**Background**

Tram operators train drivers for faults, emergency stops and collisions that can't be practised on the street. They want a tram driving simulator: a full-size driver's cab with a wide picture outside its windows, on a base that moves with the ride. We build each one to order for a single operator, about four a year. We are a sheet-metal and machining shop. We buy no moulds or dies for so short a run, and our large welded frames are true to millimetres, not tenths.

**Goals**

- Seats for driver, instructor and observer, 250 kg of people in all.
- An unbroken picture over at least 180 degrees.
- Motion from mid-height, one axis at a time: 150 mm each way forward and sideways, 500 mm of total lift, 10 degrees each way in roll and pitch, 12 in yaw.
- 0.4 m/s and 0.5 g with everyone aboard.
- 2,000 running hours a year for ten years.
- After a power cut the platform holds still, and people can get down without the mains.

**Constraints**

- Hall: 7.5 by 7.5 m, 5 m clear height, 15 to 25 °C, concrete floor. Everything comes in through a gate 3.5 m wide.
- Mass up to 4,000 kg, without people and cabinets.
- Supply: 400 V three-phase, 32 A.
- Cabinets for drives, computers and a standby battery are a separate order. They stand apart, and their cables arrive in a covered floor trench.
- People enter from the hall floor. Steps and way in carry 1,500 N; handrails take 500 N sideways.
- Nothing fixed to the floor may be within reach of the moving platform.
- Build cost: 250,000 euros without the cabinets.

## Design

## What the ride asks of the base

I allow 2,500 kg for all that moves, people included. Lifting it at 0.4 m/s takes 2,500 × 9.81 × 0.4 = 9.8 kW. The supply gives 400 × 32 × 1.73 = 22 kW. At 0.5 g upward the base pushes with 36.8 kN. The worst cases are a leg at full speed running into its end, and a power cut with the platform tilted.

## Choices that set the layout

| Question | Option | At the brief's limits | Result |
|---|---|---|---|
| Motion | Three lifting legs | No surge, sway or yaw | Out |
| | Six hydraulic legs | At about half efficiency, lifting alone takes some 20 kW; oil in a training hall | Out |
| | Six electric screw legs | All six axes from one leg design | Chosen |
| Picture | Standard projectors, throw about 1.2 | A 2.1 m image needs 2.5 m of throw; beyond the cab's radius of 1.2 m, the shell outgrows the hall | Out |
| | Short-throw mirror projectors | Fit between cab and screen | Chosen |
| Shell | Glass-fibre sandwich | Light, but needs moulds for four sets a year | Out on cost |
| | 2 mm steel skins | 22.4 m² weigh 352 kg | Out |
| | 3 mm aluminium skins | Similar stiffness, 180 kg | Chosen |
| Entry | Fixed stair | 45 mm from the sill, which surges 200 | Out |
| | Stair that tips back | Over 600 mm clear of the parked sill | Chosen |

## Six legs, 1,500 long and 400 of stroke

The lower joints stand in pairs on a 1,620 radius, the upper ones on 960. Parked, each leg rises at 35 degrees, which keeps the deck at 1,300. The horizontal run is 1,228.5, so full stroke lifts the platform √(1,900² − 1,228.5²) − 865 = 584 mm.

A 40 × 10 ball screw sits in line with a frameless motor, without gearing. At 2,400 rpm it moves 400 mm/s.

| Per leg | Needed | Available |
|---|---|---|
| Holding, one axis at its end | 12.8 kN (estimate): 12,800 × 0.010 / (2π × 0.9) = 23 N m | 29 N m rated |
| 0.5 g, worst pose | 22 kN (estimate): 39 N m, plus 25 for the motor's own inertia | 70 N m peak |
| Brake | 12,800 × 0.010 × 0.9 / 2π = 18 N m | 64 N m |
| Screw, thrust bearings | 22 kN | 72 and 47 kN dynamic ratings |

The brake is spring-applied and sits on the screw, so a power cut holds the leg. Switches mark the last 45 mm at each end, where the drive is limited to 100 mm/s. Polyurethane buffers lie behind them; I estimate 53 kN at full speed, and size the joints for that.

Each end has a universal joint: two forks, a block and four trunnions in 32006 taper roller bearings. The fork's ears are waisted so that two forks pass at 30 degrees of swing.

The stair's 24 V actuator needs about 124 kg × 9.81 × 620 / 344 = 2.2 kN (estimated mass and centre). It gives 8 kN, locks itself and has a hand crank.

## A frame that carries shell and cab separately

A six-sided ring of 120 × 60 × 8 box section sits on three head pads. Eight 80 × 80 × 5 arms reach out under the shell's seams and ends. The cab bolts to the same arms, so it can be fitted before the shell closes round it.

Outside the door lies a sill of 20 mm plate and gratings, 1.3 m above the floor. On each side of the way in, clear of the door's swing, a folded panel of 3 mm steel stands 1,100 high and closes off the sill's end. Both of the stair's handrails run on along the top tread, to within 90 mm of these guards; a rail that stopped short of that tread would leave its side open.

The shell is seven segments of 29 degrees, 203 in all. Their 5 mm end ribs are also the bolting flanges. One segment design serves all seven, and each passes the gate.

## One screen, four projectors

Seven 2 mm panels form a screen of 2,240 radius. They are bonded to rails and seam straps, then filled and sprayed as one. Four projectors hang 49 degrees apart beside the cab's roof. Each lights 56.7 degrees, so neighbours overlap by 7.7 for blending and together cover 3 × 49 + 56.7 = 203.7.

## Materials and processes at four machines a year

| Pieces | Material | Process | What it asks of the shape |
|---|---|---|---|
| Forks | S355 | Milled from solid | One body, three mounting ends |
| Centre blocks, trunnions | 42CrMo4 | Milled; turned, tempered, ground | Run-out for the wheel |
| Motor housings and covers | Aluminium 6061 | Turned, milled | Spigots, tie rods |
| Outer tube, rod | S355, C45 | Turned from tube; honed, ground and chromed | Plain bores |
| Frame | S355 box section | Sawn, welded | Threads for the rear wall spotted through it after welding |
| Shell, rear wall, door | Aluminium 5052 | Laser, rolled or folded, welded | Cones, cylinders and flats only |
| Roof ribs, jambs | Aluminium 6063 | Sawn | Straight lengths |
| Cab, desk, stair foot | S235 | Sawn, laser, rolled | Hoops of one radius |
| Stringers, handrails, sill guards | S355 | Laser; bent tube; folded sheet | Flat plates, one bend radius |
| Floor | Plywood | Routed | Steel sleeves under the seats |

Bought: screws, motors, brakes, encoders, bearings, projectors, seats, glass, door lock, stair actuator.

## Cables, air and getting inside

Each leg has an M23 power plug and an M17 signal plug, which can't be swapped. Two conduits hang in loops from the platform to a floor connector box. Two fans blow into the projection room and two into the cab. A 600 × 520 hatch in each segment's floor reaches projectors, screen and seam bolts.

## Order of assembly

1. Build the legs; anchor the floor pads and screw the legs on.
2. Fit head pads, frame, cab, floor and seats.
3. Add segments, rear wall and screen.
4. Hang the projectors, lifting them in through the hatches; fit the roof, and screw the guards to the sill.
5. Anchor the stair and prove the stop circuit.

To change a brake, the encoder ring slides off the shaft. Joints and thrust bearings have grease nipples.

## Check against the brief

- **Three people, 250 kg:** to be tested; there are three belted seats, but only weighing will show that all that moves stays within 2,500 kg.
- **Picture, 180 degrees:** met, 203.
- **Travel:** met; 200 mm forward and sideways, 584 lift, 12 degrees roll and pitch, 15 yaw.
- **0.4 m/s:** met outside the end zones; the flattest leg gives 400 / 0.82 = 488 mm/s.
- **0.5 g:** to be tested; 64 of 70 N m by estimate.
- **20,000 hours:** to be tested. At an estimated 8.6 kN and 300 rpm the screw lasts (72 / 8.6)³ × 10⁶ / 18,000 = 32,600 h.
- **Power cut:** to be tested. The brakes hold. On the standby battery the legs draw in within 400 / 25 = 16 s, the stair has its crank, and the door lock opens by a knob inside. It also opens with the stair away, onto an open edge 1.3 m up, so the sill needs a gate.
- **Hall:** met; 6.03 m wide at 12 degrees of roll, 5.7 m deep at 12 of pitch with the stair tipped, 4.15 m high at full lift.
- **Gate:** met; the frame is 2.95 m across its shorter side.
- **Mass:** 3,340 kg estimated; to be weighed.
- **Supply:** to be tested; an estimated 20 kW at the peak, against 22 at best.
- **Trench cables:** met; they end in the connector box.
- **Steps and way in, 1,500 N:** to be tested. A tread sees 60 MPa, the sill's rear edge 136 if it carries the load alone. Three grating bars under a foot see 1,500 × 234 / (4 × 3 × 162) = 181. The sill's outer front corners ask for its 20 mm plate: at 15 mm the front edge alone would see 363, over S355's yield. At 20 it sees 363 × (15 / 20)² = 204, or 1,500 × 285 / 2,000 = 214 across a guard's screw hole. A load on the top tread also lifts the foot frame at its pivots by about 6 kN.
- **Handrails, 500 N:** to be tested. A post sees 286 MPa, but moves about 29 mm if it stands alone. At the screw hole just below, the tube alone would see 500 × 959 / 880 = 545, over yield, so the weld to the stringer must be sized to take the push. A guard on the sill sees 500 × 1,088 / 2,807 = 194 MPa, and the sill's edge under it 500 × 1,116 / 2,000 = 279 if it takes the push alone.
- **Clear of the platform:** met with the stair tipped; the drives start only then. It stands about 610 mm from the parked sill, and 12 degrees of pitch, which reaches further back than surge, takes up 261. All else on the floor is under 250 high, and the frame stays over 1 m up.
- **Cost:** not costed; quotes and shop hours must be added up against the 250,000 euros before release. The mould-free shell, one segment design, shared fork body and bought drive parts serve it.

Weak spots that stay open:

- The door opening is 1,900 high, and only about 470 wide once the open leaf and latch jamb are taken off; ask the buyer if that will do, or widen it.
- The stair climbs at 49 degrees, past the 45 that ISO 14122 allows a stair; it needs lower rises and longer goings, unless the buyer takes it as a step ladder.
- Projector heat warms its air by at least 2,000 / (0.103 × 1.2 × 1,005) = 16 K at the fans' free flow, to 41 °C in a 25 °C hall; to be tested with stronger fans, as many projectors are rated only to 40.
- The front legs carry more than the others; their loads must be reworked once weighing has placed the platform's centre.
- Nothing senses a person under the shell, so the hall must be locked for a run. The stop circuit is reset from outside, but only after a second button has been pressed, on the wall across the machine from the hall's door. With the outside button alone, the drives could start before the operator had walked round and looked underneath. The buyer's risk assessment must still say if this is enough, or a safety scanner must be added.

design.py (build123d, millimetres) builds the pieces and their assembly, and ends with product, the parts list, where each made piece names the folder of its shop programs. Part 1 of 5:

FILE: design.py
import functools
import math

from build123d import *


# ---------------------------------------------------------------- motion base
BASE_Y = 240  # the base's centre, ahead of the shell's axis; the load's centre lies 220 further on
FOOT_R, FOOT_HALF, FOOT_Z = 1620, 130, 135  # lower joints: from the centre, half a pair's spread, height
HEAD_R, HEAD_HALF, HEAD_Z = 960, 110, 1000  # upper joints, parked
FOOT_ANGLES = (270, 30, 150)
LEG_SHUT, STROKE, LEAD = 1500, 400, 10  # between joint centres
PAD = (500, 400, 25)
ANCHORS = [(x, y) for x in (-215, 0, 215) for y in (-165, 165)]  # M20

# universal joint
FORK_BACK, FORK_THROAT, FORK_W = 110, 86, 76  # centre to the mounting face and to the bridge; width
EAR_IN, EAR_OUT, FORK_ROOT_R = 44, 70, 11
FORK_BOLTS, FORK_THREAD = [(x, y) for x in (-54, 54) for y in (-26, 26)], 24  # M12
FOOT_FLANGE, FOOT_BOLTS = 212, [(x, y) for x in (-88, 88) for y in (-24, 24)]  # the base fork is screwed down from above, M12
WAIST, WAIST_R = 58, 50  # the ears are waisted, so that two forks pass each other at 30 degrees of swing
PILOT_PLAY, SPIGOT_PLAY, JOURNAL_PLAY, SEAT_GRIP, DOWEL_GRIP = 0.04, 0.12, 0.02, 0.04, 0.02  # fits, on the diameter
PILOT_D, PILOT_H, FORK_PIN_X, DOWEL_HOLE = 32, 4, 23, 9
TAPER = (30, 55, 17, 13)  # bearing 32006: bore, outside, width, width of the cup
CUP_D, JOURNAL_D, BLOCK_BORE_D = TAPER[1] - SEAT_GRIP, TAPER[0] - JOURNAL_PLAY, TAPER[0]  # the cone slides on its journal, so that the shim alone sets it
CUP_SEAT, CUP_LIP_D = 48, 47  # centre to the cup's shoulder, and that shoulder's bore
BLOCK, BLOCK_T, BLOCK_CORNER, BLOCK_BORE_H = 86, 50, 16, 8
TRUNNION_HEAD, TRUNNION_THREAD, TRUNNION_KEY = (54.6, 7), (20, 1.5, 21), (14, 10)
RELIEF, UNDERCUT = (4, 0.8, 30), (2, 0.3)  # the thread's relief, DIN 76 B: long, radius, slope; the grinding wheel's run-out: wide, deep
SHIM, SHIM_SEAT = (20, 28, 0.5), BLOCK / 2 - BLOCK_BORE_H  # DIN 988, picked from 0.1 to 1 thick to preload the bearings
TRUNNION_L = CUP_SEAT + TAPER[2] - SHIM_SEAT - SHIM[2]  # head to shoulder
JOINT_SEAL, JOINT_SEAL_AT, LIP_GRIP = (30, 47, 4), EAR_IN - 0.5, 0.6  # on the block's side of each bearing
NIPPLE, GREASE_WAY, GREASE_PORT = (8, 1, 8), 4, (2.5, 46.5)  # nipple: thread, pitch, depth; a trunnion's way, and its port: size, from the centre

# leg: stations along its axis, from the lower joint's centre
FLANGE, FLANGE_R, MOTOR_TIE = 200, 18, 82  # square flanges of the motor section, and their tie rods
COVER_T, SPIGOT_H, THRUST_T = 30, 6, 60
HOUSING_Z, HOUSING_L, HOUSING_D = FORK_BACK + COVER_T, 335, 190
THRUST_Z = HOUSING_Z + HOUSING_L
TUBE_Z, TUBE_L, TUBE_D, TUBE_BORE = THRUST_Z + THRUST_T, 720, 130, 110
GLAND_Z, GLAND, GLAND_T, GLAND_SPIGOT, TUBE_TIE = TUBE_Z + TUBE_L, 140, 45, 10, 55
STATOR_Z, STACK, STATOR_D, STATOR_BORE, WINDING_H, ROTOR_BORE = 175, 120, 150, 116, 20, 98
POLES = 22  # narrow poles, whose flux the rotor's thin steel ring can carry
COVER_NOSE = (56, 70)  # it reaches into the rotor's hub, and holds the tail bearing under the magnets: across, high
BRAKE_ROOM_D, BRAKE_ROOM_L, SOCKET_Z, SOCKET_FLAT = 170, 160, 370, 88
HAND_HOLE, SOCKET_PLATE, SOCKET_SCREW, SOCKET_STEM = 56, (70, 6), 27, (20, 1.5, 8)  # each socket is wired outside, on a plate over a hand hole
POWER_PLUG, SIGNAL_PLUG, PLUG_REACH = 23, 17, (37, 60)  # coupling threads; where the cable leaves: out from the plate, and along the leg
BRAKE_D, BRAKE_L, BRAKE_PCD = 148, 64, 132
BRAKE_Z = THRUST_Z - SPIGOT_H
PLATE_D, PLATE_T, PLATE_BORE = 150, 5, 70  # encoder plate
ENCODER_Z, ENCODER_D = BRAKE_Z - BRAKE_L - PLATE_T, 64
RING_T, RING_HUB, RING_SCREW, RING_SCREW_A = 10, (40, 8), (4, 8), (0, 90)  # the encoder's ring; its hub, and the set screws in that: across, long
READER_GAP, READER_SLOT = 0.5, 2  # the reader slides on its screws, and is set off the ring with a feeler gauge
READER_SCREWS = [(x, ENCODER_D / 2 + 17) for x in (-14, 14)]
LEG_BOARD, LEG_BOARD_Y, LEG_BOARD_HOLES = (76, 36), -53, [(-33, 0), (33, 0)]
LEG_PLUGS = {"switch 1": (-28, 12), "switch 2": (-17, 12), "switch 3": (-6, 12), "encoder": (22, 12), "feedback": (-18, -12)}
THRUST, TAIL, SEAL = (30, 72, 20.75), (15, 32, 9), (25, 47, 7)  # bearings 31306 and 6002, shaft seal
CAP_T, CAP_PILOT, CAP_GAP, CAP_PCD, CAP_BORE = 14, 4, 1, 92, 44  # the cap stands off the housing, so that it bears on the bearings alone
CAP_Z, THRUST_NIPPLE_Z = TUBE_Z + CAP_GAP, 9
SHOULDER_Z = CAP_Z - CAP_PILOT  # the screw's shoulder on the thrust bearings
SCREW_D, SCREW_L, SHAFT_D, HUB_BORE, SHANK_D = 40, 630, 25, 22, 18.5  # the hub's nut passes over the shank
HUB_Z, HUB_L, HUB_SEAT, HUB_THREAD = STATOR_Z - 5, STACK + 15, 50, (20, 1, 14)
LOWER_BUFFER, UPPER_BUFFER, STRIKER = (50, 94, 80), (66, 99, 60), (46, 100, 14)  # bore, outside, long; each buffer takes 440 J at 53 kN
NUT_D, NUT_L, NUT_FLANGE, NUT_PCD = 63, 79, (93, 70, 14), 78  # DIN 69051 nut
NUT_Z = CAP_Z + CAP_T + LOWER_BUFFER[2] + STRIKER[2] + NUT_FLANGE[2]  # leg shut
NUT_ANGLES = (15, 45, 135, 165, 195, 225, 315, 345)
PISTON_D, BAND = 109, (107, 8, 25)  # band: groove, start, width
PISTON_L = GLAND_Z - GLAND_SPIGOT - UPPER_BUFFER[2] - STROKE - NUT_Z
PISTON_VENTS, ROD_VENT = [(0, -46), (0, 46)], (6, 85)  # air passes the piston, and into the hollow rod: size, station
CLOCK_HOLE, CLOCK_PITCH = 6.1, 24  # a ring of holes in the rod's plug, for a pin spanner and for the fork's dowel
PORT_PLUG, PORT_PLUG_PROUD = (20, 1.5, 10), 2  # of the ball nut's grease port: thread, pitch, long
ROD_D, ROD_BORE, ROD_THREAD, ROD_GRIP, PLUG_THREAD, PLUG_GRIP, PLUG_T = 60, 44, (56, 2), 35, (48, 1.5), 25, 15
ROD_L = LEG_SHUT - FORK_BACK - PLUG_T - NUT_Z - PISTON_L  # from the piston to the plug
ROD_BUSH, WIPER = (60, 65, 40), (60, 70, 7)
PARK_ZONE, END_ZONE, BREATHER_Z, LEAD_GLAND_X = 4, 45, 1220, -79  # from full speed, relay and brake stop a leg in 35
SWITCH_Z = (NUT_Z + PARK_ZONE, NUT_Z + END_ZONE, NUT_Z + PISTON_L + STROKE - END_ZONE)  # the piston covers each from there to that end of the stroke

# ---------------------------------------------------------------- platform
DECK_Z = 1300  # top of the frame, underside of the shell
HEAD_PAD, HEAD_PAD_IN, FRAME_PAD = (400, 320, 25), 220, (400, 140, 25)  # and how far the head pad reaches in from its joints
FRAME_BOLTS, FRAME_DOWELS = [(x, y) for x in (-165, -55, 55, 165) for y in (-35, 35)], [(-110, 0), (110, 0)]  # M16
BEAM, JOIST, SPINE, BEARER = (120, 60, 8), (80, 80, 5), (80, 50, 4), (50, 70, 6)  # box sections: wide, high, wall
RING_NEAR, RING_FAR = 580, 810  # the six-sided ring: its long and short sides from the centre
OUTRIGGER_R, SHELL_BOLT_R, SHELL_BOLT_SIDE = (300, 2150), (1400, 2050), 22
HUB_PLATE_R, HUB_PLATE_T, LOOPS_AT, LOOP_D, CONDUIT_D = 460, 10, [(-300, -180), (-300, -115)], 50, 42  # two conduits hang from it
ARM_X, ARM_Y, THRESHOLD, THRESHOLD_Y, THRESHOLD_L = 500, (-840, -170), (160, 90, 8), -405, 1940
WALL_BOLTS_X = (-880, -720, 720, 880)
SILL_Y, SILL_HALF, SILL_T, SILL_RIB, SILL_EDGE = (-855, -545), (695, 885), 20, 40, 12  # at 15 thick its outer corners would yield under 1500 N
GRATING_T, GRATING_LAP, GRATING_SLOT, GRATING_PITCH = 6, 26, 9, 36
GUARD, GUARD_FOOT, GUARDS_AT = (286, 1088, 40, 3), (80, 286, 12), [(-415, -700), (630, -700)]  # they close off the sill's ends, clear of the door's swing
GUARD_SCREWS = [(x, y) for x in (-30, 30) for y in (-130, 130)]  # through the gratings' edges into the sill frame

SEGMENTS, SEGMENT, SEAM = 7, 29, 0.02  # degrees each, and the hairline between two
SHELL_T, SKIN_T, RIB_T, RIB_W, BOTTOM_T, RIM_T, WELD_GAP = 3, 4, 5, 70, 6, 6, 0.1  # the rolled skins are thinner than the flat walls, which spares the front legs
WIDE_HOLE, NUT_ACCESS, HEAD_ACCESS = 9, 28, 22  # for M6 between welded parts; ways to a nut and a head inside box sections
SHELL_IN, SHELL_TOP, BOTTOM_IN = 1520, 3440, 1215
SHELL_LINE = [(2187, DECK_Z + BOTTOM_T), (2766, 2080), (2766, 2465), (2097, SHELL_TOP - RIM_T)]  # inside corners: radius, height
VENT_R, VENT, VENT_T, VENT_SCREW = 1790, (130, 170), 2, 73
TRAP, TRAP_R = (280, 180, 50, 2), 1720  # the light trap under each vent: long, wide, deep, thick
COLLAR_R, COLLAR_T, COLLAR_LAP, COLLAR_GRIP = 1260, 10, 10, 2  # foam between the shell's floor and the cab
HATCH_R, HATCH, HATCH_LAP, HATCH_T, HATCH_SCREW_X = 1720, (600, 520), 25, 3, 200  # in each segment's floor: the way to projectors, screen and seams
SCREEN_R, SCREEN_Z, SCREEN_T, SCREEN_SCREW_A = 2240, (1520, 3090), 2, (-12, -4, 4, 12)  # the screws lie under the lowest line of sight
RAIL_Z, RAIL_T, RAIL_W, STRAP, SCREEN_GAP = (1560, 3050), 10, 95, (60, 5), 0.08  # the screen's rails, the strap behind each seam, and that seam in degrees
KERB_R, KERB, KERB_SCREW_R, KERB_SCREW_A = 1525, (60, 8), 1538, (-8, 8)
ROOF_SLOPE, ROOF_T, ROOF_RIB, ROOF_EYE, ROOF_HUB = 3.5, 2, (30, 25, 2), 90, (240, 4)
WALL_Y, WALL_HALF, WALL_Z, WALL_LAP, WALL_FOLD_R, WALL_TUBE = -300, 1460, (1307, 3451), 75, 40, (40, 40, 3)
WALL_SCREWS_Z, WALL_GAP, DOORWAY = (1480, 2070, 2670, 3260), 3, (1880, 1394, 3320)  # black sealant fills the gap to the end ribs; doorway: wide, from, to
ENTRY_Y, ENTRY_HALF, ENTRY_Z = -540, 990, (1390, 3350)
DOOR_X, DOOR_Z, DOOR_GAP, DOOR_D, DOOR_T, JAMB = (20, 580), (1420, 3320), 4, 40, 3, (50, 50, 4)
PIVOT_X, PIVOT_BOSS, PIVOT_KNOB, DOOR_BUSH, LATCH, DOOR_SWITCH_Z = 46, (28, 24), (44, 36), (12, 14, 15, 20), (500, 2030), 3100
PIVOT_HOLE, PIVOT_SEAT, STILE, DOOR_SEAL, SEAL_GAP, DOOR_RAMP = 16.5, (80, 24, 24), (40, 100, 3), (10, 6), 4, (450, 100)
PIVOT_PIN, DOOR_WASHER, DOOR_SHIM = 20, (12.2, 25, 3), (12.2, 24, 2)  # the shim is picked from 0.5 to 4 thick, to hang the leaf midway with 2 of end play
TONGUE, TONGUE_TAIL, LATCH_SQUARE, LATCH_SPINDLE, LATCH_BODY = (170, 30, 10), 75, 12, 18, (28, 55)  # they bear 1 kN on the door
LOCK, LOCK_AT_Z, BOLT_D, BOLT_THROW, LOCK_SCREW = (120, 38, 44), 2600, 14, 20, 25
RIVET_NUT_D, RIVET_NUT_SINK, RIVET_NUT_THREAD = 9, 1, (10, 16.5)  # M6, for the lock's screws in the jamb's thin wall
DOOR_OPEN, STAY_ARM, STAY_RUN, LUG, STAY_PIN = 104, 120, (-4, 149), (49, 24, 8), (8, 6, 6, 11)  # lug: root to hole, wide, thick
AIR_BOX_W, AIR_BOX_Z = 340, (2320, 2850)
FAN, FAN_HOLES, FAN_X, FAN_Z, GUARD_T = (120, 38), 105, 1255, (2470, 2700), 2  # two for the projection room, two for the cab
AIR_SLOT, AIR_PITCH = (170, 10), 20

# cab
CAB_R, CAB_REAR, CAB_TOP, HOOP, POST, PILLAR_A = 1150, 290, 3370, (50, 70, 3), (50, 50, 3), 32
CAB_SKIN_T, CAB_ROOF_T, WAIST_Z, BROW_Z, GLASS_T, GLASS_LAP = 2, 4, 2200, 2850, 6, 30  # the brow hides the screen's top edge from the driver
BEAD, DESK_TRIM = (20, 4), 20  # the glass floats on an elastic bead: wide, thick
FLOOR_T, FLOOR_R, FLOOR_Y, FLOOR_SINK = 22, 1120, (-280, 625), 6.8
BEARERS = {1800: (-255, 600), 1100: (680, 930)}  # length: where they lie
FLOOR_SCREW_X = dict(zip(BEARERS, ((-860, -480, 480, 860), (-220, 220))))
FLOOR_Z = DECK_Z + BEARER[1] + FLOOR_T
SEAT_HALF, SIDE_SEAT_X, SEAT_BEARER_L, DRIVER_BEARER_L, SEAT_SLEEVE = 110, 810, 2000, 800, (9, 20)  # each seat is screwed to two steel bearers, through sleeves in the floor
SEATS = [((0, 2 * SEAT_HALF), 0), ((-SIDE_SEAT_X, 0), -90), ((SIDE_SEAT_X, 0), 90)]  # the driver's, the observer's and the instructor's: place, turn
DESK_Z, DESK_T, DESK_R, DESK_SPAN = 2130, 4, (660, 1100), 150
PEDESTAL, PEDESTAL_R, PEDESTAL_A, PEDESTAL_FEET, BACKING = (240, 120, 3), 820, (25, 62, 118, 155), [(70, -70), (70, 70)], (50, 200, 5)
BINNACLE_W, BINNACLE_R, BINNACLE_A, BINNACLE_SLOPE, BINNACLE_L, BINNACLE_D = 380, 830, (58, 90, 122), 60, 300, 245
DISPLAY, DISPLAY_UP, DISPLAY_SCREWS = (200, 300), 140, [(x, y) for x in (-90, 90) for y in (-160, 160)]
CONTROLLER_AT, CONTROLLER, CONTROLLER_SCREWS, LEVER_DROP = (-600, 490), (80, 140), [(0, -82), (0, 82)], 45
BUTTONS = [(300, 680), (230, 705), (160, 725), (90, 740), (-90, 740), (-160, 725), (-230, 705)]  # doors, bell, sand, mode; points, right and left indicator
STOPS_AT = [(530, 520), (-700, 260), (700, 260)]  # one within reach of each seat
REVERSER_AT, PEDAL_AT, PEDAL, PEDAL_SCREWS = (380, 640), (140, 790), (80, 134, 40), [(-25, 0), (25, 0)]  # the pedal works the track brake
DESK_BOARD, DESK_BOARDS_AT, BOARD_INPUTS, DESK_BOARD_HOLES = (110, 70), [(70, 930), (-70, 930)], 4, [(x, y) for x in (-50, 50) for y in (-30, 30)]
DESK_PLUGS = {"bus": (30, -27), "controller": (-34, 27), **{f"button {k + 1}": (36 - 14 * k, 27) for k in range(BOARD_INPUTS)}}
DESK_HOLE_R, CABLE_HOLE_D = 1000, 30
# The projectors hang feet up, their mirrors 970 from the screen. At a throw ratio of 0.33 each lights 56.7 degrees of it,
# from its top edge down past the driver's lowest line of sight; neighbours share 7.7 degrees to blend in.
PROJECTOR, PROJECTOR_R, PROJECTOR_PITCH, PROJECTOR_DROP, PROJECTOR_SCREWS = (360, 420, 190), 1380, 49, 24, [(-130, 0), (95, -90), (95, 90)]
HANGER, HANGER_R, HANGER_SLOT, HANGER_STUDS = (240, 40, 4), (900, 1505), 16, [(r, y) for r in (930, 1090) for y in (-80, 80)]
SPEAKER, SPEAKER_R, SPEAKER_A, REAR_SPEAKERS, CEILING_SCREWS = (140, 200, 130), 1000, (40, 82, 98, 140), [(-760, -150), (760, -150)], [(0, -40), (0, 40)]
CAMERA_AT, LAMP_AT, SMOKE_AT, MICROPHONE_AT, ROOF_BEAM_Y = (-220, 640), (0, 200), (350, 200), (220, 640), 480
ROOF_HOLES, OUTLETS = [(-250, -190), (-350, -190)], [(-440, 620), (440, 620)]  # for the leads, and for the cab's used air
JUNCTION, JUNCTION_AT, JUNCTION_Z = (450, 200, 1100), (LOOPS_AT[0][0], THRESHOLD_Y), ENTRY_Z[0] + SKIN_T  # it stands in the entry wall, left of the door, screwed to the threshold
JUNCTION_FOOT, JUNCTION_HOLE, JUNCTION_SCREWS = (510, 140, 6), 60, [(x, y) for x in (-240, 240) for y in (-50, 50)]
GLAND_H, LID_GLANDS, SIDE_GLANDS = 15, [(x, y) for x in range(175, -200, -50) for y in (-50, 0, 50)], range(60, 335, 25)

# ---------------------------------------------------------------- stair
STAIR_X, TREADS, RISE, GOING, NOSE_Y, NOSE_Z = 120, 6, 230, 200, -2230, 150
TREAD_W, TREAD_D, LANDING_D, TREAD_H, TREAD_T, TREAD_R, TREAD_BOLT = 900, 220, 330, 45, 5, 8, (45, 27)  # bolt: from the edge, from the top
STRINGER_T, STRINGER_W, STRINGER_LIP, STRINGER_HEAD = 8, 290, 15, 170
STAIR_PIVOT, STAIR_TIP, STRUT_FOOT, STRUT_HEAD = (-2220, 100), 26, (-1850, 100), (-1630, 660)  # it tips back for a run, about its first nose, which so stays 50 over the foot bar
STRUT_RUN, TIPPED, STAIR_MAGNET, BRACKET_T = 160, 25, (280, -10), 6  # the magnet's place from the pivot
REST_Y, HEEL, HEEL_TOP = -1940, (-1990, -1895), 260  # lowered, both stringers stand on a bar, and the strut carries nothing
TIE_TUBE, TIES_AT = (60, 60, 4), [(-1910, 265), (-1190, 1185)]  # one lifts the far stringer with the near one, one takes the upper posts' load
BOSS, PIN, FOOT_BLOCK, STAIR_BUSH = (50, 30), (20, 30, 16, 22), (50, 28, 80), (20, 23, 25)  # pin: shoulder screw ISO 7379
FOOT_TUBE, FOOT_LINE, FOOT_BEND_R, FOOT_BAR = (80, 50, 4), [(520, -2160), (520, -1800), (850, -1180), (850, -720)], 250, 1120
FOOT_TAB, TAB_HOLE, FOOT_PEG = (100, 70, 8), [(15, 0)], (20, 90)
HAND_D, HAND_WALL, HAND_R, KNEE_D, KNEE_WALL, HAND_H, KNEE_H, HAND_TOP_Z, KNEE_TOP_Z = 27, 5, 50, 20, 2, 950, 480, 2200, 1730  # heights over the noses
POST_LOW, POST_MID, POST_BACK = (-2135, 140), (-1420, 930), (-930, 1140)  # lower ends
POST_SCREWS = (35, 110)  # over its lower end; each post is set on two screws, then welded

# ---------------------------------------------------------------- on the floor
SENSOR_AT, SENSOR_PLATE, SENSOR_POST, SENSOR_POST_L = (-1385, -270), (270, 190, 8), (50, 50, 3), 220
SENSOR_ANCHORS, SENSOR_LEAD_H = [(-105, 0), (105, 0)], 40
BOX_AT, BOX = (380, 680), (520, 300, 110)  # connector box

PITCH = {3: 0.5, 4: 0.7, 5: 0.8, 6: 1, 8: 1.25, 10: 1.5, 12: 1.75, 16: 2, 20: 2.5}
CLEAR = {3: 3.4, 4: 4.5, 5: 5.5, 6: 6.6, 8: 9, 12: 13.5, 16: 17.5, 20: 22}
LOW, HIGH = (Align.CENTER, Align.CENTER, Align.MIN), (Align.CENTER, Align.CENTER, Align.MAX)


# ================================================================ features that many pieces share
def sin(a):
    return math.sin(math.radians(a))


def cos(a):
    return math.cos(math.radians(a))


def tan(a):
    return math.tan(math.radians(a))


def polar(r, a):
    return (r * cos(a), r * sin(a))


def square(half):
    return [(x, y) for x in (-half, half) for y in (-half, half)]


def circle_of(d, angles):
    return [polar(d / 2, a) for a in angles]


def face_at(z, up=1):
    """A face square to z that looks up or down, with x kept: y runs the other way when it looks down."""
    return Plane((0, 0, z), x_dir=(1, 0, 0), z_dir=(0, 0, up))


def sink(plane, points, d, depth, lead_in=0):
    """Flat-bottomed holes into the face that the plane lies on."""
    with Locations(*[plane.location * Pos(*p) for p in points]):
        Cylinder(d / 2, depth, align=HIGH, mode=Mode.SUBTRACT)
        if lead_in:
            Cone(d / 2, d / 2 + lead_in, lead_in, align=HIGH, mode=Mode.SUBTRACT)


def tap_drill(d, pitch=None):
    return round(d - (pitch or PITCH[d]) + 0.001, 1)


def tapped(plane, points, d, depth):
    """Blind threads, drilled three pitches deeper."""
    sink(plane, points, d, depth)
    sink(plane, points, tap_drill(d), depth + 3 * PITCH[d])


def nipple_hole(plane, depth):
    """The thread of a grease nipple; its core runs on as the grease's way."""
    sink(plane, [(0, 0)], NIPPLE[0], NIPPLE[2])
    sink(plane, [(0, 0)], tap_drill(*NIPPLE[:2]), depth)


def spin(profile, arc=360):
    """Revolves (radius, z) corners about z; an arc lies evenly about +x."""
    revolve(Plane.XZ.rotated((0, 0, -arc / 2 if arc < 360 else 0)) * outline(profile), Axis.Z, arc)


def outline(corners):
    return Face(Wire.make_polygon([(*p, 0) for p in corners]))


def ring(bore, d, low, high):
    return [(bore / 2, low), (d / 2, low), (d / 2, high), (bore / 2, high)]


def beside(line, by):
    """The corners of a line that runs beside this one, on its left."""
    normals = [Vector(a[1] - b[1], b[0] - a[0]).normalized() for a, b in zip(line, line[1:])]
    shifts = [(m + n) * (by / (1 + m.dot(n))) for m, n in zip(normals[:1] + normals, normals + normals[-1:])]
    return [(p[0] + s.X, p[1] + s.Y) for p, s in zip(line, shifts)]


def folded(line, t, r=None):
    """The section of a bent sheet that lies to the left of the line, with an inside radius r."""
    r, other = r or t, beside(line, t)
    section = outline(line + other[::-1])
    for a, b, c, twin in zip(line, line[1:], line[2:], other[1:]):
        left = (Vector(b) - Vector(a)).cross(Vector(c) - Vector(b)).Z > 0
        for corner, radius in ((b, r + t * left), (twin, r + t * (not left))):
            section = section.fillet_2d(radius, [section.vertices().sort_by_distance(corner)[0]])
    return section


def tray(w, h, depth, t, sides=(0, 90, 180, 270), r=None):
    """A folded tray, w x h outside, its floor on z = 0 and its flanges up; the corners close to 0.5."""
    bend = (r or t) + t
    with BuildPart() as sheet:
        Box(w - 2 * bend, h - 2 * bend, t, align=LOW)
        for side in (0, 90, 180, 270):
            half, long = (w / 2, h) if side % 180 == 0 else (h / 2, w)
            with Locations(Rot(0, 0, side)):
                if side in sides:
                    add(Solid.extrude(Plane.XZ.offset(bend - long / 2) * folded([(half - bend - t, 0), (half, 0), (half, depth)], t, r), (0, 2 * bend - long, 0)))
                    with Locations((half - t / 2, 0, bend + t)):
                        Box(t, long - 2 * t - 1, depth - bend - t, align=LOW)
                else:
                    with Locations((half - bend / 2, 0, 0)):
                        Box(bend, long - 2 * bend, t, align=LOW)
    return sheet.part


def box_section(section):
    w, h, wall = section
    with BuildSketch(mode=Mode.PRIVATE) as tube:
        RectangleRounded(w, h, 2 * wall)
        RectangleRounded(w - 2 * wall, h - 2 * wall, wall, mode=Mode.SUBTRACT)
    return tube.sketch


def sawn(section, x0, x1, start=0, end=0):
    """A length of box section along x, its underside on z = 0; a mitre moves the cut along x by tan x y."""
    w, h = section[:2]
    with BuildPart() as bar:
        extrude(Plane((x0 - w, 0, h / 2), x_dir=(0, 1, 0), z_dir=(1, 0, 0)) * box_section(section), x1 - x0 + 2 * w, dir=(1, 0, 0))
        split(bisect_by=Plane((x0, 0, 0), z_dir=(1, -tan(start), 0)))
        split(bisect_by=Plane((x1, 0, 0), z_dir=(-1, tan(end), 0)))
    return bar.part


def bent(corners, r, section):
    """A tube bent in the XY plane through these corners, on centre-line radius r."""
    with BuildPart() as tube:
        with BuildLine() as path:
            FilletPolyline(*corners, radius=r)
        sweep(Plane(corners[0], x_dir=(0, 0, 1), z_dir=Vector(corners[1]) - Vector(corners[0])) * section, path.line)
    return tube.part


def sector(r0, r1, arc, inset=0):
    """Part of a flat ring about +x, its straight edges set in from the radial lines."""
    ends = [[polar(r, s * (arc / 2 - math.degrees(math.asin(inset / r)))) for s in (-1, 1)] for r in (r0, r1)]
    return Face(Wire([Edge.make_line(ends[0][0], ends[1][0]), Edge.make_three_point_arc(ends[1][0], (r1, 0), ends[1][1]),
                      Edge.make_line(ends[1][1], ends[0][1]), Edge.make_three_point_arc(ends[0][1], (r0, 0), ends[0][0])]))


def turned(profile):
    with BuildPart() as piece:
        spin(profile)
    return piece.part


# ================================================================ where the legs lie
def joint_centre(r, angle, aside, z):
    return Vector(r * cos(angle) - aside * sin(angle), BASE_Y + r * sin(angle) + aside * cos(angle), z)


LEGS = range(6)
FEET = [joint_centre(FOOT_R, a, s * FOOT_HALF, FOOT_Z) for a in FOOT_ANGLES for s in (-1, 1)]
HEADS = [joint_centre(HEAD_R, a + 60 * s, -s * HEAD_HALF, HEAD_Z) for a in FOOT_ANGLES for s in (-1, 1)]
AXES = [Plane(f, x_dir=(h - f).cross(Vector(0, 0, 1)), z_dir=h - f) for f, h in zip(FEET, HEADS)]  # x level, z up the leg
PARKED = (HEADS[0] - FEET[0]).length - LEG_SHUT  # how far the rods stand out when parked
PADS = [Pos(joint_centre(FOOT_R, a, 0, 0)) * Rot(0, 0, a + 90) for a in FOOT_ANGLES]
HEAD_PADS = [Pos(joint_centre(HEAD_R, a - 60, 0, HEAD_Z + FORK_BACK)) * Rot(0, 0, a + 30) for a in FOOT_ANGLES]
BASE_FORKS = [Plane(p.origin, x_dir=p.x_dir, z_dir=(0, 0, 1)).location for p in AXES]
LEG_FORKS = [Plane(p.origin, x_dir=p.y_dir, z_dir=-p.z_dir).location for p in AXES]
ROD_FORKS = [Plane(h, x_dir=p.y_dir, z_dir=p.z_dir).location for p, h in zip(AXES, HEADS)]
TOP_FORKS = [Plane(h, x_dir=p.x_dir, z_dir=(0, 0, -1)).location for p, h in zip(AXES, HEADS)]


def fork_holes(pad, forks, points):
    """Where these points of two forks lie on their pad."""
    return [tuple((pad.inverse() * f * Pos(*p)).position)[:2] for f in forks for p in points]


PAD_BOLTS, PAD_PILOTS = (fork_holes(PADS[0], BASE_FORKS[:2], p) for p in (FOOT_BOLTS, [(0, 0)]))
HEAD_PAD_BOLTS, HEAD_PAD_PILOTS = (fork_holes(HEAD_PADS[0], [TOP_FORKS[0], TOP_FORKS[5]], p) for p in (FORK_BOLTS, [(0, 0)]))
COVER_BOLTS = [(y, x) for x, y in FORK_BOLTS]


def flipped(points):
    return [(x, -y) for x, y in points]


# ================================================================ joints and legs: made pieces
def make_floor_pad():
    with BuildPart() as pad:
        with BuildSketch():
            RectangleRounded(*PAD[:2], 25)
        extrude(amount=PAD[2])
        sink(face_at(PAD[2]), ANCHORS, CLEAR[20], PAD[2])
        sink(face_at(PAD[2]), PAD_PILOTS, PILOT_D, PILOT_H + 1, 0.5)
        sink(face_at(PAD[2]), PAD_BOLTS, 12, PAD[2])
    return pad.part


WAIST_Y = WAIST / 2 + WAIST_R
WAIST_AT = math.sqrt((FORK_W / 2 + WAIST_R) ** 2 - WAIST_Y ** 2)  # from the joint's centre: the waist runs out of the ear's round


@functools.cache
def fork_body():
    """Two ears on a bridge, with the seats of the bearing cups; the origin is the joint's centre."""
    with BuildPart() as fork:
        with BuildSketch(Plane.YZ):
            with Locations((0, -FORK_BACK)):
                Rectangle(FORK_W, FORK_BACK - WAIST_AT * FORK_W / (FORK_W + 2 * WAIST_R), align=(Align.CENTER, Align.MIN))
            with Locations((-WAIST_Y, -WAIST_AT), (WAIST_Y, -WAIST_AT)):
                Circle(WAIST_R, mode=Mode.SUBTRACT)
            Circle(FORK_W / 2)
        extrude(amount=EAR_OUT, both=True)
        with BuildSketch(Plane.XZ):
            RectangleRounded(2 * EAR_IN, 2 * FORK_THROAT, FORK_ROOT_R)
        extrude(amount=FORK_W, both=True, mode=Mode.SUBTRACT)
        for side in (1, -1):
            ear = Plane((side * EAR_OUT, 0, 0), z_dir=(side, 0, 0))
            sink(ear, [(0, 0)], CUP_D, EAR_OUT - CUP_SEAT, 1)
            sink(ear, [(0, 0)], CUP_LIP_D, EAR_OUT - EAR_IN)
        spigot(PILOT_D - PILOT_PLAY, -FORK_BACK, -PILOT_H)
    return fork.part


def make_fork():
    with BuildPart() as fork:
        add(fork_body())
        tapped(face_at(-FORK_BACK, -1), FORK_BOLTS, 12, FORK_THREAD)
    return fork.part


def make_base_fork():
    with BuildPart() as fork:
        add(fork_body())
        with Locations((0, 0, -FORK_BACK)):
            Box(FOOT_FLANGE, FORK_W, FORK_BACK - FORK_THROAT, align=LOW)
        sink(face_at(-FORK_THROAT), FOOT_BOLTS, CLEAR[12], FORK_BACK - FORK_THROAT)
    return fork.part


def make_rod_fork():
    with BuildPart() as fork:
        add(fork_body())
        sink(face_at(-FORK_THROAT), [(0, 0)], CLEAR[16], FORK_BACK)
        sink(face_at(-FORK_THROAT), [(0, 0)], 26, 14)
        sink(face_at(-FORK_BACK, -1), [(FORK_PIN_X, 0)], 6 - DOWEL_GRIP, DOWEL_HOLE)  # the dowel takes the screw's torque
    return fork.part


def make_centre_block():
    """One nipple feeds the room between the trunnions' tips, and through them all four bearings."""
    d, pitch, length = TRUNNION_THREAD
    with BuildPart() as block:
        Box(BLOCK, BLOCK, BLOCK_T)
        chamfer(block.edges().filter_by(Axis.Z), BLOCK_CORNER)
        for a in (0, 90, 180, 270):
            side = Plane(polar(BLOCK / 2, a), z_dir=polar(1, a))
            sink(side, [(0, 0)], BLOCK_BORE_D, BLOCK_BORE_H, 0.5)
            sink(side, [(0, 0)], d, BLOCK_BORE_H + length + 3)
        for a in (0, 90):
            sink(Plane(polar(BLOCK / 2, a), z_dir=polar(1, a)), [(0, 0)], tap_drill(d, pitch), BLOCK)
        nipple_hole(face_at(BLOCK_T / 2), BLOCK_T / 2)
    return block.part


def stud_end(d, pitch, shoulder, tip):
    """Corners of a male thread from its tip to a shoulder, with its lead-in and relief."""
    way, root = math.copysign(1, tip - shoulder), d / 2 - 0.8 * pitch
    return [(root, tip), (d / 2, tip - way * 0.8 * pitch), (d / 2, shoulder + way * 2 * pitch), (root, shoulder + way * 2 * pitch), (root, shoulder)]


TRUNNION_TIP, UNDERCUT_R = -TRUNNION_L - TRUNNION_THREAD[2], JOURNAL_D / 2 - UNDERCUT[1]
(ROOT_R, _), (CREST_R, CREST_Z), *_ = stud_end(*TRUNNION_THREAD[:2], -TRUNNION_L, TRUNNION_TIP)
RELIEF_Z = -TRUNNION_L - RELIEF[0]
TRUNNION = [(0, TRUNNION_TIP), (ROOT_R, TRUNNION_TIP), (CREST_R, CREST_Z), (CREST_R, RELIEF_Z), (ROOT_R, RELIEF_Z + (CREST_R - ROOT_R) / tan(RELIEF[2])), (ROOT_R, -TRUNNION_L),
            (JOURNAL_D / 2 - 0.5, -TRUNNION_L), (JOURNAL_D / 2, 0.5 - TRUNNION_L), (JOURNAL_D / 2, -UNDERCUT[0]), (UNDERCUT_R, -UNDERCUT[0]), (UNDERCUT_R, 0),
            (TRUNNION_HEAD[0] / 2, 0), (TRUNNION_HEAD[0] / 2, TRUNNION_HEAD[1] - 1), (TRUNNION_HEAD[0] / 2 - 1, TRUNNION_HEAD[1]), (0, TRUNNION_HEAD[1])]
GREASE_PORT_Z = GREASE_PORT[1] - CUP_SEAT - TAPER[2]
GREASE_WAY_L = GREASE_PORT_Z + GREASE_PORT[0] - TRUNNION_TIP


def make_trunnion():
    """Tempered to 32 HRC, and drawn up to 250 N m on its shim with thread lock: 72 to 98 kN, and 480 MPa at most in the relief.
    Its head preloads the bearing and closes the ear's bore with a narrow gap, which old grease leaves by."""
    with BuildPart() as pin:
        spin(TRUNNION)
        fillet(pin.edges().filter_by(GeomType.CIRCLE).sort_by_distance((0, 0, -TRUNNION_L))[0], RELIEF[1])
        with BuildSketch(face_at(TRUNNION_HEAD[1])):
            RegularPolygon(TRUNNION_KEY[0] / 2, 6, major_radius=False)
        extrude(amount=-TRUNNION_KEY[1], mode=Mode.SUBTRACT)
        sink(face_at(TRUNNION_HEAD[1]), [(0, 0)], TRUNNION_KEY[0], TRUNNION_KEY[1] + 3)
        sink(face_at(TRUNNION_TIP, -1), [(0, 0)], GREASE_WAY, GREASE_WAY_L)
        sink(Plane((JOURNAL_D / 2, 0, GREASE_PORT_Z), z_dir=(1, 0, 0)), [(0, 0)], GREASE_PORT[0], JOURNAL_D / 2)
    return pin.part


def flange(size, t):
    with BuildSketch(mode=Mode.PRIVATE) as plan:
        RectangleRounded(size, size, FLANGE_R)
    extrude(plan.sketch, t)


def spigot(d, z, h):
    """A pilot with a lead-in."""
    r, end = d / 2, z + h
    spin([(0, z), (r, z), (r, end - math.copysign(0.5, h)), (r - 0.5, end), (0, end)])


def make_rear_cover():
    top, tip = COVER_T + SPIGOT_H, COVER_T + COVER_NOSE[1]
    with BuildPart() as cover:
        flange(FLANGE, COVER_T)
        spigot(STATOR_D - SPIGOT_PLAY, COVER_T, SPIGOT_H)
        spigot(COVER_NOSE[0], COVER_T, COVER_NOSE[1])
        sink(face_at(tip), [(0, 0)], TAIL[1], TAIL[2] + 1, 0.5)  # the tail bearing floats here
        sink(face_at(tip), [(0, 0)], TAIL[1] - 8, TAIL[2] + 4)
        sink(face_at(top), COVER_BOLTS, CLEAR[12], top)
        sink(face_at(top), COVER_BOLTS, 20, 14)
        sink(face_at(COVER_T), square(MOTOR_TIE), 12, COVER_T)
        sink(face_at(0, -1), [(0, 0)], PILOT_D, PILOT_H + 1, 0.5)
    return cover.part


STATOR_SEAT = STATOR_Z + STACK - HOUSING_Z
HOUSING = [(STATOR_D / 2 + 1, 0), (HOUSING_D / 2 - 1, 0), (HOUSING_D / 2, 1), (HOUSING_D / 2, HOUSING_L - 1), (HOUSING_D / 2 - 1, HOUSING_L),
           (BRAKE_ROOM_D / 2 + 1, HOUSING_L), (BRAKE_ROOM_D / 2, HOUSING_L - 1), (BRAKE_ROOM_D / 2, HOUSING_L - BRAKE_ROOM_L),
           (STATOR_D / 2 - 2.5, HOUSING_L - BRAKE_ROOM_L), (STATOR_D / 2 - 2.5, STATOR_SEAT), (STATOR_D / 2, STATOR_SEAT), (STATOR_D / 2, 1)]
SOCKET_FACES = [Plane((s * SOCKET_FLAT, 0, SOCKET_Z - HOUSING_Z), x_dir=(0, 0, -1), z_dir=(s, 0, 0)) for s in (-1, 1)]


def make_motor_housing():
    with BuildPart() as housing:
        spin(HOUSING)
        for flat in SOCKET_FACES:
            extrude(flat * oblong(SOCKET_PLATE[0] + 2, HOUSING_D), 10, mode=Mode.SUBTRACT)
            sink(flat, [(0, 0)], HAND_HOLE, 15)
            sink(flat, square(SOCKET_SCREW), 4, 15)
    return housing.part


def make_socket_plate():
    size, t = SOCKET_PLATE
    return plate(oblong(size, size, 4), t, {SOCKET_STEM[0]: [(0, 0)], CLEAR[4]: square(SOCKET_SCREW)})


CAP_SCREWS, BRAKE_SCREWS = circle_of(CAP_PCD, (45, 135, 225, 315)), circle_of(BRAKE_PCD, (90, 210, 330))
BEARING_DEPTH = CAP_PILOT - CAP_GAP + 2 * THRUST[2]
THRUST_NIPPLE = Plane((FLANGE / 2, 0, THRUST_NIPPLE_Z), x_dir=(0, 0, 1), z_dir=(1, 0, 0))  # its grease passes both bearings, and leaves into the tube


def make_thrust_housing():
    top, under = face_at(THRUST_T), face_at(-SPIGOT_H, -1)
    with BuildPart() as housing:
        flange(FLANGE, THRUST_T)
        spigot(BRAKE_ROOM_D - SPIGOT_PLAY, 0, -SPIGOT_H)
        sink(top, [(0, 0)], THRUST[1], BEARING_DEPTH, 0.5)
        sink(top, [(0, 0)], THRUST[1] - 8, THRUST_T - 3)  # room for the lock nut
        sink(under, [(0, 0)], SEAL[1], THRUST_T, 0.5)
        sink(top, square(MOTOR_TIE), CLEAR[12], THRUST_T)
        tapped(top, square(TUBE_TIE), 12, 24)
        sink(top, CAP_SCREWS, CLEAR[8], THRUST_T + SPIGOT_H)
        sink(under, CAP_SCREWS, 15, 9)
        tapped(under, flipped(BRAKE_SCREWS), 6, 14)
        sink(top, [(LEAD_GLAND_X, 0)], 12, 10)  # M12 x 1.5 gland and the way of the switch leads
        sink(top, [(LEAD_GLAND_X, 0)], tap_drill(12, 1.5), THRUST_T + SPIGOT_H)
        nipple_hole(THRUST_NIPPLE, FLANGE / 2 - THRUST[1] / 2 + 6)
    return housing.part


CAP = [(THRUST[1] / 2 - 5, -CAP_PILOT), (THRUST[1] / 2 - 0.52, -CAP_PILOT), (THRUST[1] / 2 - 0.02, 0.5 - CAP_PILOT), (THRUST[1] / 2 - 0.02, 0),
       ((TUBE_BORE - SPIGOT_PLAY) / 2, 0), ((TUBE_BORE - SPIGOT_PLAY) / 2, CAP_T - 1), (TUBE_BORE / 2 - 1, CAP_T), (CAP_BORE / 2, CAP_T), (CAP_BORE / 2, 0), (THRUST[1] / 2 - 5, 0)]


def make_bearing_cap():
    """Clamps the thrust bearings' outer rings, and centres the outer tube."""
    with BuildPart() as cap:
        spin(CAP)
        sink(face_at(CAP_T), CAP_SCREWS, 8, CAP_T)
    return cap.part


def make_encoder_plate():
    with BuildPart() as plate:
        spin(ring(PLATE_BORE, PLATE_D, 0, PLATE_T))
        sink(face_at(PLATE_T), BRAKE_SCREWS, CLEAR[6], PLATE_T)
        sink(face_at(PLATE_T), READER_SCREWS + shifted(LEG_BOARD_HOLES, y=LEG_BOARD_Y), 3, PLATE_T)
    return plate.part


HUB = [(ROTOR_BORE / 2 - 7, 0), (ROTOR_BORE / 2 - 1, 0), (ROTOR_BORE / 2 - 0.02, 1), (ROTOR_BORE / 2 - 0.02, STACK + 7), (ROTOR_BORE / 2 + 3, STACK + 7), (ROTOR_BORE / 2 + 3, HUB_L),
       (HUB_BORE / 2 + 0.5, HUB_L), (HUB_BORE / 2, HUB_L - 0.5), (HUB_BORE / 2, HUB_L - HUB_SEAT), (ROTOR_BORE / 2 - 7, HUB_L - HUB_SEAT)]
HUB_KEY, BRAKE_KEY = (6, 6, 40, 2.8), (8, 7, 22, 3.3)  # DIN 6885: wide, high, long, depth in the hub


def make_rotor_hub():
    with BuildPart() as hub:
        spin(HUB)
        Box(HUB_BORE / 2 + HUB_KEY[3], HUB_KEY[0], HUB_L, align=(Align.MIN, Align.CENTER, Align.MIN), mode=Mode.SUBTRACT)
    return hub.part


TUBE = [(TUBE_BORE / 2 + 1, 0), (TUBE_D / 2, 0), (TUBE_D / 2, TUBE_L), (TUBE_BORE / 2 + 1, TUBE_L), (TUBE_BORE / 2, TUBE_L - 1), (TUBE_BORE / 2, 1)]
TUBE_PORTS = [Plane((-TUBE_D / 2, 0, z - TUBE_Z), z_dir=(-1, 0, 0)) for z in (*SWITCH_Z, BREATHER_Z)]
NUT_PORT = Plane((TUBE_D / 2, 0, NUT_Z + round(PARKED) - NUT_FLANGE[2] / 2 - TUBE_Z), z_dir=(1, 0, 0))  # over the parked nut's nipple, within 9 degrees each way


def make_outer_tube():
    with BuildPart() as tube:
        spin(TUBE)
        for port in TUBE_PORTS:
            sink(port, [(0, 0)], 12, 15)  # M12 x 1
        sink(NUT_PORT, [(0, 0)], PORT_PLUG[0], 15)
    return tube.part


def make_gland():
    top = face_at(GLAND_T)
    with BuildPart() as gland:
        flange(GLAND, GLAND_T)
        spigot(TUBE_BORE - SPIGOT_PLAY, 0, -GLAND_SPIGOT)
        sink(top, [(0, 0)], WIPER[1], WIPER[2], 0.5)
        sink(top, [(0, 0)], ROD_BUSH[1], WIPER[2] + ROD_BUSH[2])
        sink(top, [(0, 0)], ROD_D + 1, GLAND_T + GLAND_SPIGOT)
        sink(top, square(TUBE_TIE), CLEAR[12], GLAND_T)
    return gland.part


MOTOR_ROD_L, TUBE_ROD_L, TIE_THREAD = 435, 800, 30


def tie_rod(length):
    with BuildPart() as rod:
        Cylinder(6, length, align=LOW)
        chamfer(rod.edges().filter_by(GeomType.CIRCLE), 0.5)
    return rod.part


def make_motor_tie_rod():
    return tie_rod(MOTOR_ROD_L)


def make_tube_tie_rod():
    return tie_rod(TUBE_ROD_L)


PISTON = [(NUT_D / 2 + 0.5, 0), (PISTON_D / 2, 0), (PISTON_D / 2, BAND[1]), (BAND[0] / 2, BAND[1]), (BAND[0] / 2, BAND[1] + BAND[2]), (PISTON_D / 2, BAND[1] + BAND[2]),
          (PISTON_D / 2, PISTON_L - 1), (PISTON_D / 2 - 1, PISTON_L),
          (ROD_THREAD[0] / 2, PISTON_L), (ROD_THREAD[0] / 2, PISTON_L - ROD_GRIP - 3), ((ROD_THREAD[0] - ROD_THREAD[1]) / 2, PISTON_L - ROD_GRIP - 3),
          ((ROD_THREAD[0] - ROD_THREAD[1]) / 2, NUT_L + 1), (NUT_D / 2, NUT_L + 1), (NUT_D / 2, 0.5)]
NUT_SCREWS = circle_of(NUT_PCD, NUT_ANGLES)


def make_piston():
    with BuildPart() as piston:
        spin(PISTON)
        tapped(face_at(0, -1), NUT_SCREWS, 8, 19)
        sink(face_at(PISTON_L), PISTON_VENTS, 8, PISTON_L)
        sink(Plane((0, PISTON_D / 2, ROD_VENT[1]), z_dir=(0, 1, 0)), [(0, 0)], ROD_VENT[0], PISTON_D / 3)
    return piston.part


STRIKER_SINK = (14, 9)


def make_striker():
    """Meets the lower buffer with a full face; the heads of the nut's screws are sunk in it."""
    with BuildPart() as striker:
        spin(ring(*STRIKER[:2], 0, STRIKER[2]))
        sink(face_at(STRIKER[2]), NUT_SCREWS, CLEAR[8], STRIKER[2])
        sink(face_at(0, -1), NUT_SCREWS, *STRIKER_SINK)
    return striker.part


ROD = [(ROD_BORE / 2, -ROD_GRIP), *stud_end(*ROD_THREAD, 0, -ROD_GRIP), (ROD_D / 2 - 0.03, 0), (ROD_D / 2 - 0.03, ROD_L), (PLUG_THREAD[0] / 2, ROD_L),
       (PLUG_THREAD[0] / 2, ROD_L - PLUG_GRIP - 3), ((PLUG_THREAD[0] - PLUG_THREAD[1]) / 2, ROD_L - PLUG_GRIP - 3),
       ((PLUG_THREAD[0] - PLUG_THREAD[1]) / 2, ROD_L - PLUG_GRIP - 10), (ROD_BORE / 2, ROD_L - PLUG_GRIP - 10)]
PLUG = [(8, -PLUG_GRIP), *stud_end(*PLUG_THREAD, 0, -PLUG_GRIP), (ROD_D / 2 - 0.1, 0), (ROD_D / 2 - 0.1, PLUG_T - 1), (ROD_D / 2 - 1, PLUG_T),
        (PILOT_D / 2 + 0.5, PLUG_T), (PILOT_D / 2, PLUG_T - 0.5), (PILOT_D / 2, PLUG_T - PILOT_H - 1), (8, PLUG_T - PILOT_H - 1)]
CLOCK_HOLES = circle_of(2 * FORK_PIN_X, range(90, 450, CLOCK_PITCH))


def make_rod():
    """Both of its threads are drawn up to 200 N m with thread lock, nearly three times the motor's peak."""
    return turned(ROD)

def make_rod_plug():
    """The rod is turned until the nut's nipple shows in its port, and the fork's dowel takes the nearest hole.
    The fork fits either way round, and the holes are odd in number, so the nipple ends within 6 degrees, wherever the threads stop."""
    with BuildPart() as plug:
        spin(PLUG)
        sink(face_at(PLUG_T), CLOCK_HOLES, CLOCK_HOLE, DOWEL_HOLE)
    return plug.part


def bare_board(size, holes):
    with BuildPart() as board:
        with BuildSketch():
            RectangleRounded(*size, 3)
            with Locations(*holes):
                Circle(1.6, mode=Mode.SUBTRACT)
        extrude(amount=1.6)
    return board.part


def make_leg_board():
    return bare_board(LEG_BOARD, LEG_BOARD_HOLES)


def make_desk_board():
    return bare_board(DESK_BOARD, DESK_BOARD_HOLES)


# ================================================================ standard parts, and the bought parts of the legs
def make_screw(d, length, kind="ISO4762"):
    """Socket screw; the origin is under its head."""
    with BuildPart() as screw:
        if kind == "ISO4762":
            head, high = {3: 5.5, 4: 7, 5: 8.5, 6: 10, 8: 13}.get(d, 1.5 * d) / 2, d
            crown = [(head, 0), (head, 0.9 * d), (head - 0.1 * d, high)]
        elif kind == "ISO7380":
            head, high = {4: 7.6, 5: 9.5, 6: 10.5, 8: 14}[d] / 2, 0.55 * d
            crown = [(head, 0), (head, 0.15 * high), (0.8 * head, 0.62 * high), (0.42 * head, high)]
        else:
            high, crown = 0, [(1.12 * d, 0)]
        spin([(0, -length), (d / 2 - 0.3, -length), (d / 2, 0.3 - length), (d / 2, 0 if high else -0.62 * d), *crown, (0, high)])
        with BuildSketch(face_at(high)):
            RegularPolygon(0.4 * d if kind == "ISO4762" else 0.3 * d, 6, major_radius=False)
        extrude(amount=-0.55 * d if kind == "ISO4762" else -0.33 * d, mode=Mode.SUBTRACT)
    return screw.part


def hexagon(flats, low, high):
    with BuildSketch(face_at(low), mode=Mode.PRIVATE) as plan:
        RegularPolygon(flats / 2, 6, major_radius=False)
    extrude(plan.sketch, high - low)


def make_grub(d, length):
    """A set screw or a threaded plug with a hexagon socket; the origin is its outer face."""
    with BuildPart() as grub:
        spin([(0, -length), (d / 2 - 0.75, -length), (d / 2, 0.75 - length), (d / 2, 0), (0, 0)])
        with BuildSketch():
            RegularPolygon(d / 4, 6, major_radius=False)
        extrude(amount=-0.4 * length, mode=Mode.SUBTRACT)
    return grub.part


def make_nut(d):
    """ISO 7040, with a nylon insert."""
    flats, high, top = {8: (13, 6.8, 9.2), 12: (18, 10.8, 14.4)}[d]
    with BuildPart() as nut:
        hexagon(flats, 0, high)
        spin([(0, high), (0.47 * flats, high), (0.4 * flats, top), (0, top)])
        Hole(d / 2)
    return nut.part


def make_flange_nut():
    """DIN 6926, M8, self-locking."""
    with BuildPart() as nut:
        spin(ring(0, 18, 0, 1.5))
        hexagon(13, 0, 9.4)
        Hole(4)
    return nut.part


def make_hex_screw(length):
    """ISO 4017, M8, threaded up to its head."""
    with BuildPart() as screw:
        spin([(0, -length), (3.7, -length), (4, 0.3 - length), (4, 0), (0, 0)])
        hexagon(13, 0, 5.3)
    return screw.part


def make_rivet_nut():
    """Its countersunk head lies flush, and its knurled neck is swollen into the hole."""
    r, (neck, end) = RIVET_NUT_D / 2, RIVET_NUT_THREAD
    return turned([(3, -end), (r, -end), (r, -RIVET_NUT_SINK), (r + RIVET_NUT_SINK, 0), (3.6, 0), (3.6, -neck), (3, -neck)])


def make_flange_screw(length):
    """DIN 6921, M6; its serrated flange covers a 9 hole, locks the screw and bites through paint."""
    with BuildPart() as screw:
        spin([(0, -length), (3, -length), (3, 0), (7.1, 0), (7.1, 1.1), (4, 2.5), (0, 2.5)])
        hexagon(10, 1, 6.6)
    return screw.part


def make_earth_stud():
    """Weld boss with an M6 stud, and the lead's ring terminal between its two nuts."""
    with BuildPart() as stud:
        spin([(0, 0), (12.5, 0), (12.5, 8), (3, 8), (3, 24), (0, 24)])
        hexagon(10, 8, 20)
    return stud.part


def make_grommet(d, t, bore):
    """A rubber bush that is pushed into a hole in a wall t thick, 0.6 over its size."""
    with BuildPart() as grommet:
        spin([(0, -t), (d / 2 - 0.5, -t), (d / 2 + 0.3, 1 - t), (d / 2 + 0.3, 0), (d / 2 + 3, 0), (d / 2 + 3, 2), (0, 2)])
        sink(face_at(2), [(0, 0)], bore, t + 2)
    return grommet.part


def make_anchor(d, grip):
    """What stands above the floor of a bonded anchor: stud, washer and nut."""
    with BuildPart() as anchor:
        Cylinder(d / 2, grip + 1.4 * d, align=LOW)
        spin(ring(0, 1.9 * d, grip, grip + 3))
        hexagon(1.5 * d, grip + 3, grip + 3 + 0.9 * d)
    return anchor.part


RACEWAY, CROWN = [(22.1, 0), (25.8, TAPER[3])], 1.5  # and how far the cage lies under it


def make_taper_cup():
    return turned([*RACEWAY, (TAPER[1] / 2, TAPER[3]), (TAPER[1] / 2, 0)])


def make_taper_cone():
    """The inner ring, with its crowned rollers as one band that bears in the middle of the raceway."""
    (small, _), (large, high) = RACEWAY
    return turned([(TAPER[0] / 2, 0), (small - CROWN, 0), ((small + large) / 2 - 0.01, high / 2), (large - CROWN, high), (21, TAPER[2]), (TAPER[0] / 2, TAPER[2])])


def make_bearing_ring(size, outer):
    """The outer ring, or the inner one with its balls or rollers as one band."""
    bore, d, wide = size
    track = bore + 0.42 * (d - bore)
    return turned(ring(track, d, 0, wide) if outer else [(bore / 2, 0), (track / 2 - CROWN, 0), (track / 2 - 0.01, wide / 2), (track / 2 - CROWN, wide), (bore / 2, wide)])


def make_joint_seal():
    """Its open side faces the bearing. Its lip is drawn free: the journal bends it."""
    (bore, d, wide), lip = JOINT_SEAL, JOINT_SEAL[0] / 2 - LIP_GRIP
    return turned([(bore / 2 + 1, 0), (d / 2, 0), (d / 2, wide), (d / 2 - 2, wide), (d / 2 - 2, 1.5), (lip, 1.5), (lip, 0.5)])


# grease nipple M8x1, DIN 71412 B
GREASE_NIPPLE_D = 8  # thread, major diameter
GREASE_NIPPLE_DEEP = 5.5  # length of the thread
GREASE_NIPPLE_AF = 9  # hexagon, across flats
GREASE_NIPPLE_BODY = 8  # height of the hexagon
GREASE_NIPPLE_ANGLE = 45  # the head's lean from the thread's axis
GREASE_NIPPLE_Z = 4.5  # height at which the head's axis leaves the thread's
GREASE_NIPPLE_OUT = 5.0  # along the head's axis to its foot
GREASE_NIPPLE_HEAD = 6.5  # diameter of the head's bead, which the coupler grips


def make_grease_nipple_nipple():
    lean = math.radians(GREASE_NIPPLE_ANGLE)
    along = (math.sin(lean), 0, math.cos(lean))
    with BuildPart() as nipple:
        Cylinder(GREASE_NIPPLE_D / 2, GREASE_NIPPLE_DEEP, align=(Align.CENTER, Align.CENTER, Align.MAX))
        chamfer(nipple.edges().group_by(Axis.Z)[0], 0.6)
        with BuildSketch():
            RegularPolygon(GREASE_NIPPLE_AF / 2, 6, major_radius=False, rotation=30)  # a flat faces +x
        extrude(amount=GREASE_NIPPLE_BODY)
        with BuildSketch(Plane(origin=(0, 0, GREASE_NIPPLE_Z), x_dir=(along[2], 0, -along[0]), z_dir=(0, -1, 0))):  # half the head
            f = GREASE_NIPPLE_OUT
            Polygon((0, 0), (3, 0), (3, f), (2.45, f + 1.4), (2.45, f + 2.8), (GREASE_NIPPLE_HEAD / 2, f + 3.8), (GREASE_NIPPLE_HEAD / 2, f + 4.9), (1.6, f + 7.5), (0, f + 7.5), align=None)
        revolve(axis=Axis((0, 0, GREASE_NIPPLE_Z), along))
        with Locations(Plane(origin=(0, 0, GREASE_NIPPLE_Z), x_dir=(along[2], 0, -along[0]), z_dir=along).offset(GREASE_NIPPLE_OUT + 7.5)):
            Cylinder(1, 1, mode=Mode.SUBTRACT)
            with Locations((0, 0, -0.9)):
                Sphere(0.9)  # the ball that closes it
        with Locations((0, 0, -GREASE_NIPPLE_DEEP)):
            Cylinder(1.25, GREASE_NIPPLE_DEEP + GREASE_NIPPLE_Z, align=(Align.CENTER, Align.CENTER, Align.MIN), mode=Mode.SUBTRACT)
    return nipple.part


def make_flush_nipple():
    """DIN 3405 A, with a funnel for a pointed nozzle."""
    with BuildPart() as nipple:
        spin(ring(2.5, NIPPLE[0], -5.5, 0))
        hexagon(9, 0, 3)
        sink(face_at(3), [(0, 0)], 2.5, 3, 2)
    return nipple.part


def make_lock_nut(d, outside, high):
    """Slotted shaft nut, DIN 981, self-locking."""
    with BuildPart() as nut:
        spin(ring(d, outside, 0, high))
        with PolarLocations(outside / 2, 4):
            Box(4, 5, high, align=LOW, mode=Mode.SUBTRACT)
    return nut.part


LOCK_Z, HUB_TOP = SHOULDER_Z - 2 * THRUST[2], HUB_Z + HUB_L
TAIL_Z, HUB_NUT_Z = HOUSING_Z + COVER_NOSE[1] - TAIL[2], HUB_TOP - HUB_SEAT
KEYS = [(BRAKE_KEY, SHAFT_D, BRAKE_Z - 22), (HUB_KEY, HUB_BORE, HUB_TOP - HUB_SEAT / 2)]  # key, shaft, station
RING_SCREWS = [Plane((*polar(RING_HUB[0] / 2, a), -RING_T - RING_HUB[1] / 2), x_dir=(0, 0, 1), z_dir=polar(1, a)) for a in RING_SCREW_A]


def key_plan(key, d):
    with BuildSketch(Plane((d / 2 + key[3] - 0.3 - key[1], 0, 0), x_dir=(0, 0, 1), z_dir=(1, 0, 0)), mode=Mode.PRIVATE) as plan:
        SlotOverall(key[2], key[0])
    return plan.sketch.face()


def make_key(key, d):
    with BuildPart() as bar:
        add(Solid.extrude(key_plan(key, d), (key[1], 0, 0)))
    return bar.part


def make_ball_screw():
    """Bought with its end machined as the motor's shaft; drawn at the leg's stations."""
    steps = [(TAIL[0], TAIL_Z), (SHANK_D, TAIL_Z + TAIL[2]), (HUB_THREAD[0], HUB_NUT_Z - HUB_THREAD[2]), (HUB_BORE - 0.02, HUB_NUT_Z + 1), (SHAFT_D, HUB_TOP),
             (THRUST[0], LOCK_Z - 10), (SCREW_D, SHOULDER_Z), (0, SHOULDER_Z + SCREW_L)]
    seats = [Solid.extrude(Pos(0, 0, z) * key_plan(key, d), (key[1], 0, 0)) for key, d, z in KEYS]
    with BuildPart() as screw:
        spin([(0, TAIL_Z), *[(d / 2, z) for (d, low), (_, high) in zip(steps, steps[1:]) for z in (low, high)], steps[-1]])
        add(seats, mode=Mode.SUBTRACT)
        with Locations(*[Pos(0, 0, ENCODER_Z) * hole.location for hole in RING_SCREWS]):
            Box(RING_HUB[1], SHAFT_D, RING_SCREW[1], align=HIGH, mode=Mode.SUBTRACT)  # a flat under each set screw
    return screw.part
